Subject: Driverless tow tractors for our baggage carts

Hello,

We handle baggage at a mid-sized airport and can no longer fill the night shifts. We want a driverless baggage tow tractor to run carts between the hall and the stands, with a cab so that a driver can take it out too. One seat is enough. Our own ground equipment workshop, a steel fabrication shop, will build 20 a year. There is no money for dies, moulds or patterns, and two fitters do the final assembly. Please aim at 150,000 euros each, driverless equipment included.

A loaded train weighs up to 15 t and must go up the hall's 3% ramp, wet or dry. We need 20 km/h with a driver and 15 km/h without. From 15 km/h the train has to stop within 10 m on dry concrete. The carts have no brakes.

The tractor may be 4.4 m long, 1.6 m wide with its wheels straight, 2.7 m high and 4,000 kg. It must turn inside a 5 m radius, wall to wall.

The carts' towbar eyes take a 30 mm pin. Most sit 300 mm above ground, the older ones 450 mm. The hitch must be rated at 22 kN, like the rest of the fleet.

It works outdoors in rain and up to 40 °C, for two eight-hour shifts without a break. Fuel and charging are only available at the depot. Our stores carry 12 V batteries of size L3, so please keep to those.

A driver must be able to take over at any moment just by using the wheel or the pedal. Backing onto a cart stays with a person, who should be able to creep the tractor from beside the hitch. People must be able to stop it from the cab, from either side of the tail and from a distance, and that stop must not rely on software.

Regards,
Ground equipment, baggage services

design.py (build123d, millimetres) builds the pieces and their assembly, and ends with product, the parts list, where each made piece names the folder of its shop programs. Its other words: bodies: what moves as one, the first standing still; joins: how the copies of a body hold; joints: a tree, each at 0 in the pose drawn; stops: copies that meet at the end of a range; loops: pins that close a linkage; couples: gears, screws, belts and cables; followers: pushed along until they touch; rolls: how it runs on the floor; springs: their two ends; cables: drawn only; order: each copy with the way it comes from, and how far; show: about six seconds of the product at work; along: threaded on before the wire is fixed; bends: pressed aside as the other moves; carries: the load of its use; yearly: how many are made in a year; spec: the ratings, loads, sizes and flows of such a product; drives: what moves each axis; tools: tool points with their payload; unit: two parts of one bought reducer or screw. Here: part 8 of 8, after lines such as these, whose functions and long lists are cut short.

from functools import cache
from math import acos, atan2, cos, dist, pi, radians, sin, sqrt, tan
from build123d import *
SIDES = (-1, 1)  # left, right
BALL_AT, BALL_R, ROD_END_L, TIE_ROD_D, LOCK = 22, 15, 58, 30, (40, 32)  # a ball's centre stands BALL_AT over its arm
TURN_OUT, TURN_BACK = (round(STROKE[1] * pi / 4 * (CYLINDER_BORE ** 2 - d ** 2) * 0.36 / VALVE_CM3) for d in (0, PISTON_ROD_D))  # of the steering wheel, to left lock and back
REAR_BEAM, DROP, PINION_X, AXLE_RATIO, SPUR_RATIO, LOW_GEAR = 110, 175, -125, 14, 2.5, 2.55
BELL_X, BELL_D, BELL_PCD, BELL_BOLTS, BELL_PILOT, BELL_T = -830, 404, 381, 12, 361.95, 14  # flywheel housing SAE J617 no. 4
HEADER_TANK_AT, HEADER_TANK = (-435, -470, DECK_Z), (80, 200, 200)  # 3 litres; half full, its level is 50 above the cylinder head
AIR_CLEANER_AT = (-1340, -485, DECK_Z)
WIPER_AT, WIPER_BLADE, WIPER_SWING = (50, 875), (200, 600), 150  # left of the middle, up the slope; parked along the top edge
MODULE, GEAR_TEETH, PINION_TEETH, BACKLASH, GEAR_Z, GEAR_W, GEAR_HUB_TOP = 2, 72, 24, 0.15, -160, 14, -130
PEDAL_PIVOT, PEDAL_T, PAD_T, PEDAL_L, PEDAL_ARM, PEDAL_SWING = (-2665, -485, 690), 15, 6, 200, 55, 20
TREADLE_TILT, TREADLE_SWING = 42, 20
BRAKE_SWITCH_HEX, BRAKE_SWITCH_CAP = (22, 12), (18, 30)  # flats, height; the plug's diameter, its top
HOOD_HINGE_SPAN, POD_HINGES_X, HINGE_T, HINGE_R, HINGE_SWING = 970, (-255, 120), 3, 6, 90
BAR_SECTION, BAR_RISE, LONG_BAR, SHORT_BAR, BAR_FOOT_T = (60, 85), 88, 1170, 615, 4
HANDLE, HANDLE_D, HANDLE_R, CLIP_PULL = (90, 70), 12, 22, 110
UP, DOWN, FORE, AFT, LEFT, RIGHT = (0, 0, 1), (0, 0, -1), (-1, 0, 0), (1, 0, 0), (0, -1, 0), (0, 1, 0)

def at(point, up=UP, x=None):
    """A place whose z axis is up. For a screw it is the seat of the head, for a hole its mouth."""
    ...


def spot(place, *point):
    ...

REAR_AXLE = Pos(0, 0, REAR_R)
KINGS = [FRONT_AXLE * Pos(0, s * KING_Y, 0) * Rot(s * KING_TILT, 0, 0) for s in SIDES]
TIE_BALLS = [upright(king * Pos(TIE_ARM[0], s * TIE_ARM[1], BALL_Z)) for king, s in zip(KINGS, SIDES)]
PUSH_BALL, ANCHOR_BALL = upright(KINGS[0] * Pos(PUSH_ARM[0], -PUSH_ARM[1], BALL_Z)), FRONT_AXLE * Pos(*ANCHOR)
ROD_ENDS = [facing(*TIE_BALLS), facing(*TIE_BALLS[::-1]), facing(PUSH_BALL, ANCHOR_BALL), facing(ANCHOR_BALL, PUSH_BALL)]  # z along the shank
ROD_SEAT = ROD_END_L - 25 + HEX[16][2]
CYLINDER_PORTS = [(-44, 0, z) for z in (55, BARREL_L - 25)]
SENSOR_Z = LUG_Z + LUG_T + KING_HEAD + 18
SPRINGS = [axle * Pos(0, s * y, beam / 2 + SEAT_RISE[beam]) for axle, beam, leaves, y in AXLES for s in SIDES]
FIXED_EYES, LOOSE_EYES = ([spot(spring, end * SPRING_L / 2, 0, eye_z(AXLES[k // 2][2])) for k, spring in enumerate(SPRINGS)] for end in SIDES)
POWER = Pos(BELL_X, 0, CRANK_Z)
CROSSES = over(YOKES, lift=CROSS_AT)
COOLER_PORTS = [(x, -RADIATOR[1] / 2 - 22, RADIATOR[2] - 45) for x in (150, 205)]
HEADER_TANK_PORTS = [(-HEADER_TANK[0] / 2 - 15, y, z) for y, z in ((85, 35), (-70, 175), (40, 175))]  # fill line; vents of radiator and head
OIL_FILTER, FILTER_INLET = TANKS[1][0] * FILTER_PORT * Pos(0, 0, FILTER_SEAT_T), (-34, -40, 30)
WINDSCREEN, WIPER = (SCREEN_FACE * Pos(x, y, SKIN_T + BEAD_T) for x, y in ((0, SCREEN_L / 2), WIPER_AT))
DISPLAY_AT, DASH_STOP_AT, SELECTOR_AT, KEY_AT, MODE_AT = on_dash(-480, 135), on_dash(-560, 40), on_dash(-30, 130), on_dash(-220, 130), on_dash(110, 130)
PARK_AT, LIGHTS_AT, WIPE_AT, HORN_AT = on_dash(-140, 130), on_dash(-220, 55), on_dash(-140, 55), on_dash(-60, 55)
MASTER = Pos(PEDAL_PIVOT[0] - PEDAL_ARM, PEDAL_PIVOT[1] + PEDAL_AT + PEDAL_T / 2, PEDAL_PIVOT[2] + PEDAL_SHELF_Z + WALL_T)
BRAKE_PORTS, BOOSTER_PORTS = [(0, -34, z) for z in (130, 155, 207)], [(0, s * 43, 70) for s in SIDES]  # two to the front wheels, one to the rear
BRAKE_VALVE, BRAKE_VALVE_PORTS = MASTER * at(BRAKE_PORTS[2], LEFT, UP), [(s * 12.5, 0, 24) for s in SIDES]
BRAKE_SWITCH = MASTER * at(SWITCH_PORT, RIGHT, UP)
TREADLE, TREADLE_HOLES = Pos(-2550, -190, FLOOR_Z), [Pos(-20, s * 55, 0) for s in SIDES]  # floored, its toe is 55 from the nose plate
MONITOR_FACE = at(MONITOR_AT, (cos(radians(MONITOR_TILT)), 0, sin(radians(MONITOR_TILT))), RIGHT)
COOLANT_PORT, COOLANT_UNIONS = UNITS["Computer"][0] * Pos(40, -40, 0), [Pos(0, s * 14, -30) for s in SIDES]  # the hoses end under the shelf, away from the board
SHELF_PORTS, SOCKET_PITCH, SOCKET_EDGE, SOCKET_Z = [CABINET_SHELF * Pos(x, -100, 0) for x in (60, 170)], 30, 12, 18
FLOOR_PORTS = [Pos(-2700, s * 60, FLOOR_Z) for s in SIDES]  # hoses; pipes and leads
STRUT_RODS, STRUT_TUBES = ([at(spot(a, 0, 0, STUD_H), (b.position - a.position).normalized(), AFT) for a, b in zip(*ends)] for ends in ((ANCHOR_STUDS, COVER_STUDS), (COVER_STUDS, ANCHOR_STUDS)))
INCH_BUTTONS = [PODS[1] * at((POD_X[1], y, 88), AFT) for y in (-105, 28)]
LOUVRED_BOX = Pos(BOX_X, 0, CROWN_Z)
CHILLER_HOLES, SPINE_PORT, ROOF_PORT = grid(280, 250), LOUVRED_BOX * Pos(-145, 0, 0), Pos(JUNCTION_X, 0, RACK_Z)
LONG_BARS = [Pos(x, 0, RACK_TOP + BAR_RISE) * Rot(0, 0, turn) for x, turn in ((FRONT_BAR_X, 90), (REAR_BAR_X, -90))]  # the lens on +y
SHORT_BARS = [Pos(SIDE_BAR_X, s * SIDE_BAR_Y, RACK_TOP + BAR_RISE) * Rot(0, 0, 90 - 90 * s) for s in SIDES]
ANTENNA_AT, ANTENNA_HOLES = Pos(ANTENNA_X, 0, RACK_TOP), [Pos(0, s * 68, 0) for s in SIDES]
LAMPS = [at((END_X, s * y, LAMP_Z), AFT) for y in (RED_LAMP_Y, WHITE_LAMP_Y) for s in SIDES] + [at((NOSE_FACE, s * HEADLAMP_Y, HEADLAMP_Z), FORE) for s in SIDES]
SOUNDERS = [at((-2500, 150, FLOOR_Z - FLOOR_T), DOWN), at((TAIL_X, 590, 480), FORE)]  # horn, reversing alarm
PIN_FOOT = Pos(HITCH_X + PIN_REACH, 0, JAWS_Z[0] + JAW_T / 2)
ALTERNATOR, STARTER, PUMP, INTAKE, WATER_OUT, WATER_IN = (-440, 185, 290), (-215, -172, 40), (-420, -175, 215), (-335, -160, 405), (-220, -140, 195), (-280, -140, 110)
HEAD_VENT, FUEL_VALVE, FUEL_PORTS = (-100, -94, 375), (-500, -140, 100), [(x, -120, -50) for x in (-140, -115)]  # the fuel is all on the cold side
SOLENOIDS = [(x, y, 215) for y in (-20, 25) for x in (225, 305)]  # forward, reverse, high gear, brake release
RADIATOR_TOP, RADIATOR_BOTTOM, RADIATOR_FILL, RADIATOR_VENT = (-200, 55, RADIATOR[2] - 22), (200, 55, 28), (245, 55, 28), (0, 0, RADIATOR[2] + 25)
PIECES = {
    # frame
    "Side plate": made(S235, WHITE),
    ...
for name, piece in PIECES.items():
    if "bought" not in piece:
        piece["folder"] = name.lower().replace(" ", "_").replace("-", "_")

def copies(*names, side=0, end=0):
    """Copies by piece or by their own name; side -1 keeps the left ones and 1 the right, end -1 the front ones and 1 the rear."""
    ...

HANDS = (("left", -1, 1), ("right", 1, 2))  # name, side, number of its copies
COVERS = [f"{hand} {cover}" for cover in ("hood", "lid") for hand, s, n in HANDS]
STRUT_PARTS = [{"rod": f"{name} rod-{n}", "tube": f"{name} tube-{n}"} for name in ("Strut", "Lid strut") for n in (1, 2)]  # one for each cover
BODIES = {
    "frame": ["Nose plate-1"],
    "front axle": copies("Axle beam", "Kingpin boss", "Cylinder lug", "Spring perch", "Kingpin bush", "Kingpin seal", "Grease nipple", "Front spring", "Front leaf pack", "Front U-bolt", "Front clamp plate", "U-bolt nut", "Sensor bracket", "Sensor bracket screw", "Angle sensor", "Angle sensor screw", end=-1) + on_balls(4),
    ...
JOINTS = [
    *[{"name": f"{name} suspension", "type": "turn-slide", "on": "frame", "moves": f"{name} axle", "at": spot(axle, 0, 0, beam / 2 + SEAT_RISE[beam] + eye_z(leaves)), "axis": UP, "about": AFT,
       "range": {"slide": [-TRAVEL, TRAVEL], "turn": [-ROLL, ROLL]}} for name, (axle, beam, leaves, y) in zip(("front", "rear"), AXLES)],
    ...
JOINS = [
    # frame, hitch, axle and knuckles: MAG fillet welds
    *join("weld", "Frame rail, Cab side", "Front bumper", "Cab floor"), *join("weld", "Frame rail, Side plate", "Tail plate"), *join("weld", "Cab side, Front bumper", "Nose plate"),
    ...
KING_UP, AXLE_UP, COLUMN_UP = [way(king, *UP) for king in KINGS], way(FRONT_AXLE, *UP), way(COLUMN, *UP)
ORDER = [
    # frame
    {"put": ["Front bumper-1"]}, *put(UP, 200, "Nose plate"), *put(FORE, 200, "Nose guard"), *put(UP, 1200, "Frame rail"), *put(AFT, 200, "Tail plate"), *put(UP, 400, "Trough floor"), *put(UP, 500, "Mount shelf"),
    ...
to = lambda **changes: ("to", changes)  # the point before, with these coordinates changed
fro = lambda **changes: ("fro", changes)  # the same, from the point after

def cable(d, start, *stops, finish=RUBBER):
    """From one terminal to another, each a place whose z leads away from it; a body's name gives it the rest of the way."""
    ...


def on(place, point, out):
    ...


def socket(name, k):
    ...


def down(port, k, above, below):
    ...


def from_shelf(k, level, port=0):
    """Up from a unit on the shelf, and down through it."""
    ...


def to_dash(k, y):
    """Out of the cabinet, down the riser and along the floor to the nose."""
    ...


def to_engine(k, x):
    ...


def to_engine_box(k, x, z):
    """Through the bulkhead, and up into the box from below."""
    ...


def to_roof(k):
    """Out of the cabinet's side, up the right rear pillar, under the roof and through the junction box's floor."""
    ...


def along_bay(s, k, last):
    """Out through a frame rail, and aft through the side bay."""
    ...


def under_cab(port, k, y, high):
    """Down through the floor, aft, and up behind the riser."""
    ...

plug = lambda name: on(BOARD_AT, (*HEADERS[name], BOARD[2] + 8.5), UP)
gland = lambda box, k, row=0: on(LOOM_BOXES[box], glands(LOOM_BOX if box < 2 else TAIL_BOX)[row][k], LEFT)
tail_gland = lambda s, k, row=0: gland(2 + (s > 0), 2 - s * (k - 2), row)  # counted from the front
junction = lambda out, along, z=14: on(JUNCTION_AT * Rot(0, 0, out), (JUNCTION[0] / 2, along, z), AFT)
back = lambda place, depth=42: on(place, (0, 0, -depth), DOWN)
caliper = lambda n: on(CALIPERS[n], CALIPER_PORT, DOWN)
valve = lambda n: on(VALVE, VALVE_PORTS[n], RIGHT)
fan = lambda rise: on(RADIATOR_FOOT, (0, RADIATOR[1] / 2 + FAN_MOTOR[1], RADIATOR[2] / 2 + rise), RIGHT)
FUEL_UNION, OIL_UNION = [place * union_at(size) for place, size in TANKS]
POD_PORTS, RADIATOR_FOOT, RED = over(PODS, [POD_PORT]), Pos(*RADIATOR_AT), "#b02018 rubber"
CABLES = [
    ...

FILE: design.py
    cable(12, socket("Fuse box", 0), to(z=870), to(x=-2030, y=230), *to_dash(0, 263), fro(z=800), gland(0, 5)),
    cable(6, socket("Computer", 2), *from_shelf(14, 10), *to_dash(13, 420), to(z=800), to(x=-2490), to(z=960), to(x=-2570, z=1200), to(z=1300), on(MONITOR_FACE, (80, -60, 0), DOWN)),
    cable(5, socket("Fuse box", 11), to(z=810), to(x=-2115), to(y=300), (-2040, 220, 769), *to_dash(14, 408), to(z=800), to(x=-2490), to(z=960), to(x=-2570, z=1200), to(z=1300), on(MONITOR_FACE, (68, -60, 0), DOWN)),
    *[cable(5, gland(0, k, 1), to(z=915 - 7 * k), to(x=-2670), to(y=place.position.Y), back(place)) for k, place in enumerate((SELECTOR_AT, MODE_AT, HORN_AT, PARK_AT, WIPE_AT, KEY_AT, LIGHTS_AT))],
    cable(5, gland(0, 7, 1), to(z=900), to(x=-2690), to(z=1062), to(y=-400), to(x=-2635, y=-420), to(y=-430, z=960), back(DISPLAY_AT, 18)),
    cable(5, gland(0, 8, 1), to(z=900), to(x=-2690), to(z=1085), to(y=-400), fro(z=1085), on(MASTER, (0, 0, 250), UP)),
    cable(5, gland(0, 4), to(z=855), to(x=-2720), to(y=-160), fro(y=-160), on(BRAKE_SWITCH, (0, 0, BRAKE_SWITCH_CAP[1]), UP)),
    cable(6, gland(0, 0), to(z=850), to(x=-2735, z=750), to(z=430), to(y=-100), fro(z=430, y=-100), on(TREADLE, (20, 36, 20), RIGHT)),
    cable(6, gland(0, 1), to(z=880), to(x=-2765, y=170, z=800), to(z=470), to(y=-530), to(x=-2700, z=500), fro(x=-2700), back(LAMPS[4], 52)),
    cable(6, gland(0, 9), to(z=700), fro(z=700), back(LAMPS[5], 52)),
    cable(5, gland(0, 2), to(z=860), *down(FLOOR_PORTS[1], 7, 760, 335), fro(x=-2620), on(SOUNDERS[0], (0, 0, 48), UP)),
    cable(5, gland(0, 3), to(z=840), *under_cab(FLOOR_PORTS[1], 9, 110, 740), (-1792, 110, 620), to(y=380), "front axle", (-1720, 390, 470), fro(x=-1720), on(KINGS[1], (0, -30, SENSOR_Z - 6), LEFT)),
    cable(5, gland(0, 8), to(z=880), to(x=-2700, y=697), to(z=1200), to(x=-2690, y=675, z=1260), fro(y=675), on(WIPER, (-110, 12, -29), FORE)),
    # to the roof
    cable(10, socket("Fuse box", 5), to(z=1020), *down(SHELF_PORTS[0], 3, 1325, 1020)[::-1], *to_roof(1)),
    cable(5, socket("Inertial unit", 1), to(z=1035), *down(SHELF_PORTS[0], 15, 1340, 1035)[::-1], *to_roof(5)),
    cable(5, junction(180, 0), at(spot(ANTENNA_AT, 57, 0, 14), AFT)),
    cable(5, socket("Safety relay", 6), to(z=1295), *to_roof(3)),
    cable(5, junction(180, 20), at(spot(ANTENNA_AT, 54, -20, 14), AFT)),
    cable(7, junction(180, 95, 40), to(x=-2000, z=2140), to(x=-2330), fro(x=-2400), on(LONG_BARS[0], (-95, -BAR_SECTION[0] / 2, -35), LEFT)),
    cable(7, junction(0, 80, 53), on(LONG_BARS[1], (-80, -BAR_SECTION[0] / 2, -35), LEFT)),
    *[cable(7, junction(90 * s, s * 80), to(y=s * 540), fro(y=s * 540), on(bar, (s * 60, -BAR_SECTION[0] / 2, -35), LEFT)) for bar, s in zip(SHORT_BARS, SIDES)],

    # to the engine, the gearbox and the tail
    cable(9, plug("solenoids"), *from_shelf(4, 11), *to_engine_box(1, -1495, 668), gland(1, 7)),
    *[cable(5, gland(1, k, 1), to(z=705 - 7 * k), to(y=-230 - 8 * k), to(z=810), to(x=-720), fro(z=810), on(POWER, solenoid, UP)) for k, solenoid in enumerate(SOLENOIDS)],
    cable(9, gland(1, 1), to(z=580), to(x=-1450, y=-190), fro(y=-190), on(POWER, (-500, -120, 35), LEFT)),
    cable(7, gland(1, 6, 1), to(z=680), to(x=-1445), to(z=1060), *down(SPINE_PORT, 0, 1260, 1060)[::-1], on(LOUVRED_BOX, (-40, 0, 60), FORE)),
    cable(11, gland(1, 4, 1), to(z=630), to(x=-1470, y=-150), *along_bay(-1, 3, -1155), fro(x=-1155), fan(0)),
    cable(8, gland(1, 2), to(z=665), to(x=-1435, y=-130), *along_bay(-1, 5, -1135), fro(x=-1135), fan(30)),
    *[cable(10, gland(1, 6 + s, 1), to(z=625), to(x=-1460, y=s * 150), *along_bay(s, 0, -380), (-250, s * 335, 770), to(x=-120, z=670), fro(z=670), tail_gland(s, 0)) for s in SIDES],
    *[cable(5, tail_gland(s, 4 - k, 1), to(z=690), to(y=s * (420 + 15 * k)), to(x=250, z=770), to(x=410), fro(x=410), back(LAMPS[2 * k + (s > 0)], 52)) for s in SIDES for k in (0, 1)],
    cable(5, tail_gland(1, 4), to(z=675), to(y=450), to(x=250, z=800), to(x=428), to(y=540), to(z=620), on(SOUNDERS[1], (0, -42, 27), LEFT)),
    *[cable(5, tail_gland(1, 2 * k, 1), to(z=695 - 20 * k), to(y=440), to(z=800 - 10 * k), *down(POD_PORTS[1], 8 + k, 945 + 10 * k, 800 - 10 * k)[::-1], to(y=340), to(x=300), back(button)) for k, button in enumerate(INCH_BUTTONS)],
    cable(5, tail_gland(1, 2), to(z=650), (-200, 360, 650), to(z=700), to(y=200), "rear axle", (-120, 160, 560), on(REAR_AXLE, (0, 80, DROP), RIGHT)),
    # steering oil: tank, strainer, pump, brake booster, valve, cylinder, and back through the return filter
    cable(16, on(OIL_UNION, (0, 0, 30), UP), to(x=-1450, y=-170), fro(x=-1450), on(POWER, (-540, -170, 230), FORE)),
    cable(14, on(MASTER, BOOSTER_PORTS[0], LEFT), to(z=420, x=-2690), to(x=-2750, y=-400), to(y=-170), *under_cab(FLOOR_PORTS[0], 3, -110, 420), to(x=-1700), fro(z=630), on(POWER, (-510, -180, 170), DOWN)),
    cable(14, on(MASTER, BOOSTER_PORTS[1], RIGHT), to(x=-2755, y=-330), to(y=-200), fro(y=-200), valve(0)),
    cable(14, valve(1), to(y=-50), *under_cab(FLOOR_PORTS[0], 0, -20, 700), to(x=-1700), to(x=-1455, y=110), to(z=1040), on(OIL_FILTER, FILTER_INLET, (*FILTER_INLET[:2], 0))),
    *[cable(14, valve(2 + k), to(y=-110 + 35 * k), *down(FLOOR_PORTS[0], 5 - 4 * k, 700, 290), (-2250, -70 + 25 * k, 290), (-2100, -70 + 25 * k, 420), "cylinder", fro(x=-1990), on(ROD_ENDS[3] * Pos(0, 0, ROD_SEAT), CYLINDER_PORTS[1 - k], FORE)) for k in (0, 1)],
    # brakes: the front pair straight from the master cylinder, the rear pair through the proportioning valve
    *[cable(6, on(MASTER, BRAKE_PORTS[k], LEFT), to(y=-555 - 8 * k, x=-2760), to(z=700), to(y=-630 - 8 * k, z=630), to(z=390 + 9 * k), to(y=-20), *under_cab(FLOOR_PORTS[1], 12 + k, 40 + 10 * k, 400 + 9 * k), (-1805, 40 + 10 * k, 620), to(y=s * 400), f"{hand} knuckle", fro(z=560), caliper(k))
      for k, (hand, s, n) in enumerate(HANDS)],
    *[cable(6, on(BRAKE_VALVE, BRAKE_VALVE_PORTS[k], UP), to(y=-579 - 8 * k, x=-2760), to(z=700), to(y=-646 - 8 * k, z=630), to(z=408 + 9 * k), to(y=-20), *under_cab(FLOOR_PORTS[1], 16 + k, 60 + 10 * k, 418 + 9 * k), to(x=-1600), *along_bay(s, 4, -300), "rear axle", fro(z=650), caliper(2 + k))
      for k, (hand, s, n) in enumerate(HANDS)],
    cable(10, on(POWER, (340, -60, 150), AFT), to(x=-330, y=-150), "rear axle", (-200, -150, 545), fro(y=-150), on(REAR_AXLE, (-65, -60, DROP), LEFT)),
    # the computer's coolant, out and back
    *[cable(10, on(COOLANT_PORT, union.position, DOWN), *to_engine(3 + k, -1455 + 14 * k), to(z=1060 + 14 * k), *down(SPINE_PORT, 2 + 3 * k, 1300, 1060 + 14 * k)[::-1],
            on(LOUVRED_BOX, (-40, 30 - 60 * k, 100), FORE)) for k, union in enumerate(COOLANT_UNIONS)],
    # fuel, feed and return: low down, away from the exhaust, and under the sump to the engine's cold side
    *[cable(d, on(FUEL_UNION, union, out), (BELL_X + port[0], 328, z), to(z=590), to(y=250), to(z=265), fro(z=265), on(POWER, port, LEFT))
      for d, union, out, z, port in ((10, (0, 0, 30), UP, 725, FUEL_PORTS[1]), (8, (0, -10, 20), LEFT, 675, FUEL_PORTS[0]))],
    cable(5, gland(1, 8, 1), to(z=690), to(x=-1460, y=170), *along_bay(1, 1, -1165), fro(x=-1165), on(FUEL_UNION, (-24, 0, 5), FORE)),
    # air, water and gearbox oil; the header tank fills the radiator from below, and both vent lines rise to it all the way
    cable(40, on(Pos(*AIR_CLEANER_AT), (0, 165, 105), RIGHT), fro(x=-1340), on(POWER, INTAKE, FORE)),
    cable(32, on(RADIATOR_FOOT, RADIATOR_TOP, RIGHT), on(POWER, WATER_OUT, LEFT)),
    cable(32, on(RADIATOR_FOOT, RADIATOR_BOTTOM, RIGHT), to(z=655), to(x=-1110), on(POWER, WATER_IN, LEFT)),
    cable(16, on(RADIATOR_FOOT, RADIATOR_FILL, RIGHT), to(y=-385), fro(z=420), on(Pos(*HEADER_TANK_AT), HEADER_TANK_PORTS[0], FORE)),
    *[cable(8, on(place, vent, UP), to(z=990), fro(x=-600), on(Pos(*HEADER_TANK_AT), port, FORE)) for place, vent, port in zip((RADIATOR_FOOT, POWER), (RADIATOR_VENT, HEAD_VENT), HEADER_TANK_PORTS[1:])],
    *[cable(12, on(RADIATOR_FOOT, port, UP), to(z=905), fro(z=905), on(POWER, (port[0] + 60, -70, 175), UP)) for port in COOLER_PORTS],
]

sprung = lambda *values: dict(zip([f"{axle} suspension.{motion}" for axle in ("front", "rear") for motion in ("slide", "turn")], values))

product = {
    "name": "Driverless baggage tow tractor",
    "yearly": 20,
    "pieces": PIECES,
    "bodies": BODIES,
    "joins": JOINS,
    "joints": JOINTS,
    "stops": [{"joint": cover, "at": HINGE_SWING, "between": list(parts.values())} for cover, parts in zip(COVERS, STRUT_PARTS)]
             + [{"joint": "treadle", "at": TREADLE_SWING, "between": ["Treadle plate-1", "Treadle-1"]}],
    "springs": [{"copy": spring, "from": ["frame", eye], "to": [f"{spring.split()[0].lower()} axle", seat.position]} for spring, eye, seat in zip(copies("Front spring", "Rear spring"), FIXED_EYES, SPRINGS)],
    "loops": [
        {"between": ["tie rod", "right knuckle"], "type": "ball", "at": TIE_BALLS[1].position, "axis": KING_UP[1]},
        {"between": ["piston", "left knuckle"], "type": "ball", "at": PUSH_BALL.position, "axis": KING_UP[0]},
        *[{"between": ["rear cross", "pinion"], "at": spot(CROSSES[1], s * 32, 0, 0), "axis": RIGHT} for s in SIDES],
        *[{"between": [f"{cover} strut rod", "frame"], "type": "ball", "at": rod_end.position, "axis": AFT} for cover, rod_end in zip(COVERS, STRUT_RODS)],
    ],
    "couples": [
        {"follows": "bevel shaft", "drive": "pinion", "ratio": -1 / SPUR_RATIO, "between": ["Bevel shaft-1", "Axle pinion-1"], "unit": True},
        {"follows": "crown wheel", "drive": "bevel shaft", "ratio": -SPUR_RATIO / AXLE_RATIO, "between": ["Crown wheel-1", "Bevel shaft-1"], "unit": True},
        # the differential lets the wheels differ in a turn, and the converter slips and lets the engine idle: fixed ratios in low gear
        *[{"follows": f"{hand} rear wheel", "drive": "crown wheel", "ratio": 1, "between": [f"Rear hub-{n}", "Crown wheel-1"], "unit": True} for hand, s, n in HANDS],
        {"follows": "crank", "drive": "output", "ratio": LOW_GEAR, "between": ["Torque converter-1", "Output flange-1"], "unit": True},
        {"follows": "steering pinion", "drive": "steering column", "ratio": -GEAR_TEETH / PINION_TEETH, "between": ["Motor pinion-1", "Column gear-1"]},
    ],
    "followers": [{"joint": "brake pedal", "between": ["Brake pedal-1", "Push pin-1"], "toward": -1}, {"joint": "push rod", "between": ["Push rod-1", "Brake pedal-1"], "toward": -1}],
    "bends": [["Hitch clip-1", "Hitch pin-1"]],
    "rolls": {"along": FORE, "wheels": [[f"{hand} {end} wheel", f"{end.title()} tyre-{n}"] for end in ("front", "rear") for hand, s, n in HANDS], "driven_by": "left rear wheel"},
    "drives": [
        # Low gear: 190 N m x 2.55, twice that at stall, 10 km/h at 2,600 rpm. High gear gives 208 N m and 24 km/h; only low is listed
        {"joint": "output", "by": ["Engine-1", "Crankshaft-1"], "rated": 480, "peak": 960, "speed": 6100, "brake": True},
        # 70 bar on the rod's side pull 10.3 kN, on an arm of 108 at lock and 139 straight ahead.
        # At the column's 60 rpm the valve passes 80 cm3 a second: 17 degrees a second out, 22 back.
        # The column comes back by less than it went out, so the controller steers by the kingpin's sensor, not by the motor's encoder.
        {"joint": "left kingpin", "by": ["Cylinder barrel-1", "Cylinder rod-1"], "rated": 1100, "peak": 1400, "speed": 17},
        {"joint": "steering column", "by": ["Steering motor-1", "Steering motor shaft-1"], "rated": 27, "peak": 45, "speed": 360},
        {"joint": "brake lever", "by": ["Brake servo-1", "Brake servo shaft-1"], "rated": 80, "peak": 110, "speed": 60},
        {"joint": "wiper", "by": ["Wiper motor-1", "Wiper spindle-1"], "rated": 3, "peak": 8, "speed": 240},
    ],
    "tools": [{"on": "Bottom jaw-1", "at": PIN_FOOT.position, "payload_kg": 50}],  # what a towbar lays on the jaw
    "carries": [{"on": ["Seat-1"], "newtons": 1200}],
    "order": ORDER,
    # Supply. 12 V, negative earth: left battery (70 Ah), 250 A fuse on its post, 300 A isolator, 50 mm2 to the starter and on to the engine loom box;
    #   from there, with the alternator (220 A, 50 mm2), through a 150 A fuse to the fuse box and a 100 A fuse to the radiator fan (71 A, 16 mm2 each way; its speed signal runs with the plus).
    #   With every load on at once the tractor draws about 200 A. The return runs through the frame: battery and engine each have a lug bolted to bare steel on the left rail.
    #   The other loads return in their looms to the earth terminals of fuse box and engine loom box: 35 mm2 from the power unit to the fuse box and on to the
    #   engine loom box, 50 mm2 from there to a lug on the right rail. Monitor (1.3 A) and inertial unit (0.3 A) each have a 12 V lead from the fuse box.
    #   24 V, 33 A: power unit, backed by the right battery (80 A fuse on its post, isolator of its own); it feeds computer (19 A) and network switch (6 A).
    #   48 V, 120 W: the switch's PoE; lidars and cameras take 48 W.
    #   5 V, 0.2 A: the interface board's regulator; it feeds treadle, pressure sensor and speed sensor.
    #   12 V coil supply, 4.5 A: from the board's 10 A fuse out by its "coil supply" header, through the safety relay's contacts and back; it feeds the four solenoids, the reversing relay's coil and nothing else.
    # Drives. Engine: starter 250 A from the isolator; its speed is set over CAN. Steering motor (20 A, 35 peak) and brake servo (13 A, 20 peak),
    #   with their encoders: the motor controller's two 60 A channels, one cable each. The steering motor's clutch (1 A) is in its cable, and opens
    #   without current: when driven by hand, at a stop, and as soon as the torque sensor feels a driver holding the wheel.
    #   Forward, reverse, high-gear and brake-release solenoids (1.5 A each): the board's "solenoids" header, by the engine loom box; the board shifts by road speed.
    #   Beacon, and the relays of light bars and horn: the board's "relays" header, by the fuse box.
    #   The radiator fan has its own driver, and the engine sets its speed by the coolant's temperature.
    #   Computer cooler (10 A), wiper (2 A), lamps and alarm: relays in the fuse box, by the loom boxes; the key, the light and wiper switches and the horn button work them.
    #   The brake switch works the stop lamps' relay, by the dash loom box. The relay of reversing lamps and alarm lies across the reverse solenoid, by the engine loom box.
    # Signals. The board's "dash" header, by the dash loom box: both treadle tracks, brake pressure, selector, mode key, parking switch, and CAN to kingpin sensor and display.
    #   Its "chassis" header, by the engine loom box and the right tail box: road speed, inching buttons, and CAN to the engine, which also reads the fuel sender.
    #   The bus is terminated at the engine and the kingpin sensor. Three lidars and four cameras: one Ethernet lead each, to a PoE port of its own.
    # Stop. The three buttons and the radio stop lie in series in both channels of the safety relay. With no processor in the way, its contacts open the
    #   coil supply (the gearbox falls to neutral, the spring brake closes), the fuel valve's supply (the engine stops) and the motor controller's stop input
    #   (the steering clutch opens, the brake servo applies all four discs). Its delayed contact takes the controller's enable 10 s later, at standstill.
    #   Radio stop and satellite receiver each have a coaxial lead out of the steel cabinet to the roof antenna.
    "cables": CABLES,
    "show": [
        {"move": {"hitch clip": CLIP_PULL}, "seconds": 0.2}, {"move": {"hitch pin": 180}, "seconds": 0.5}, {"move": {"hitch pin": 0}, "seconds": 0.4}, {"move": {"hitch clip": 0}, "seconds": 0.2}, {"light": True, "seconds": 0.3},
        {"move": {"treadle": TREADLE_SWING, "output": 4320, "wiper": WIPER_SWING, **sprung(0, 0, 0, 0)}, "seconds": 1.6},
        {"move": {"output": 5040, **sprung(25, -1, 0, 0)}, "seconds": 0.3}, {"move": {"output": 5760, **sprung(0, 0, 25, 1)}, "seconds": 0.3}, {"move": {"treadle": 0, "output": 6480, **sprung(0, 0, 0, 0)}, "seconds": 0.3},
        {"move": {"wiper": 0, "steering column": TURN_OUT, "left kingpin": LOCK[0], **sprung(4.6, -0.4, 0, 0)}, "seconds": 2.4}, {"move": {"steering column": TURN_OUT - TURN_BACK, "left kingpin": 0, **sprung(0, 0, 0, 0)}, "seconds": 2.4},
        {"move": {"brake lever": PEDAL_SWING}, "seconds": 0.5},
    ],
    "spec": {"grams": 3600000, "volts": 12, "loads": [{"on": "Jaw back-1", "newtons": 22000, "way": AFT}]},
}
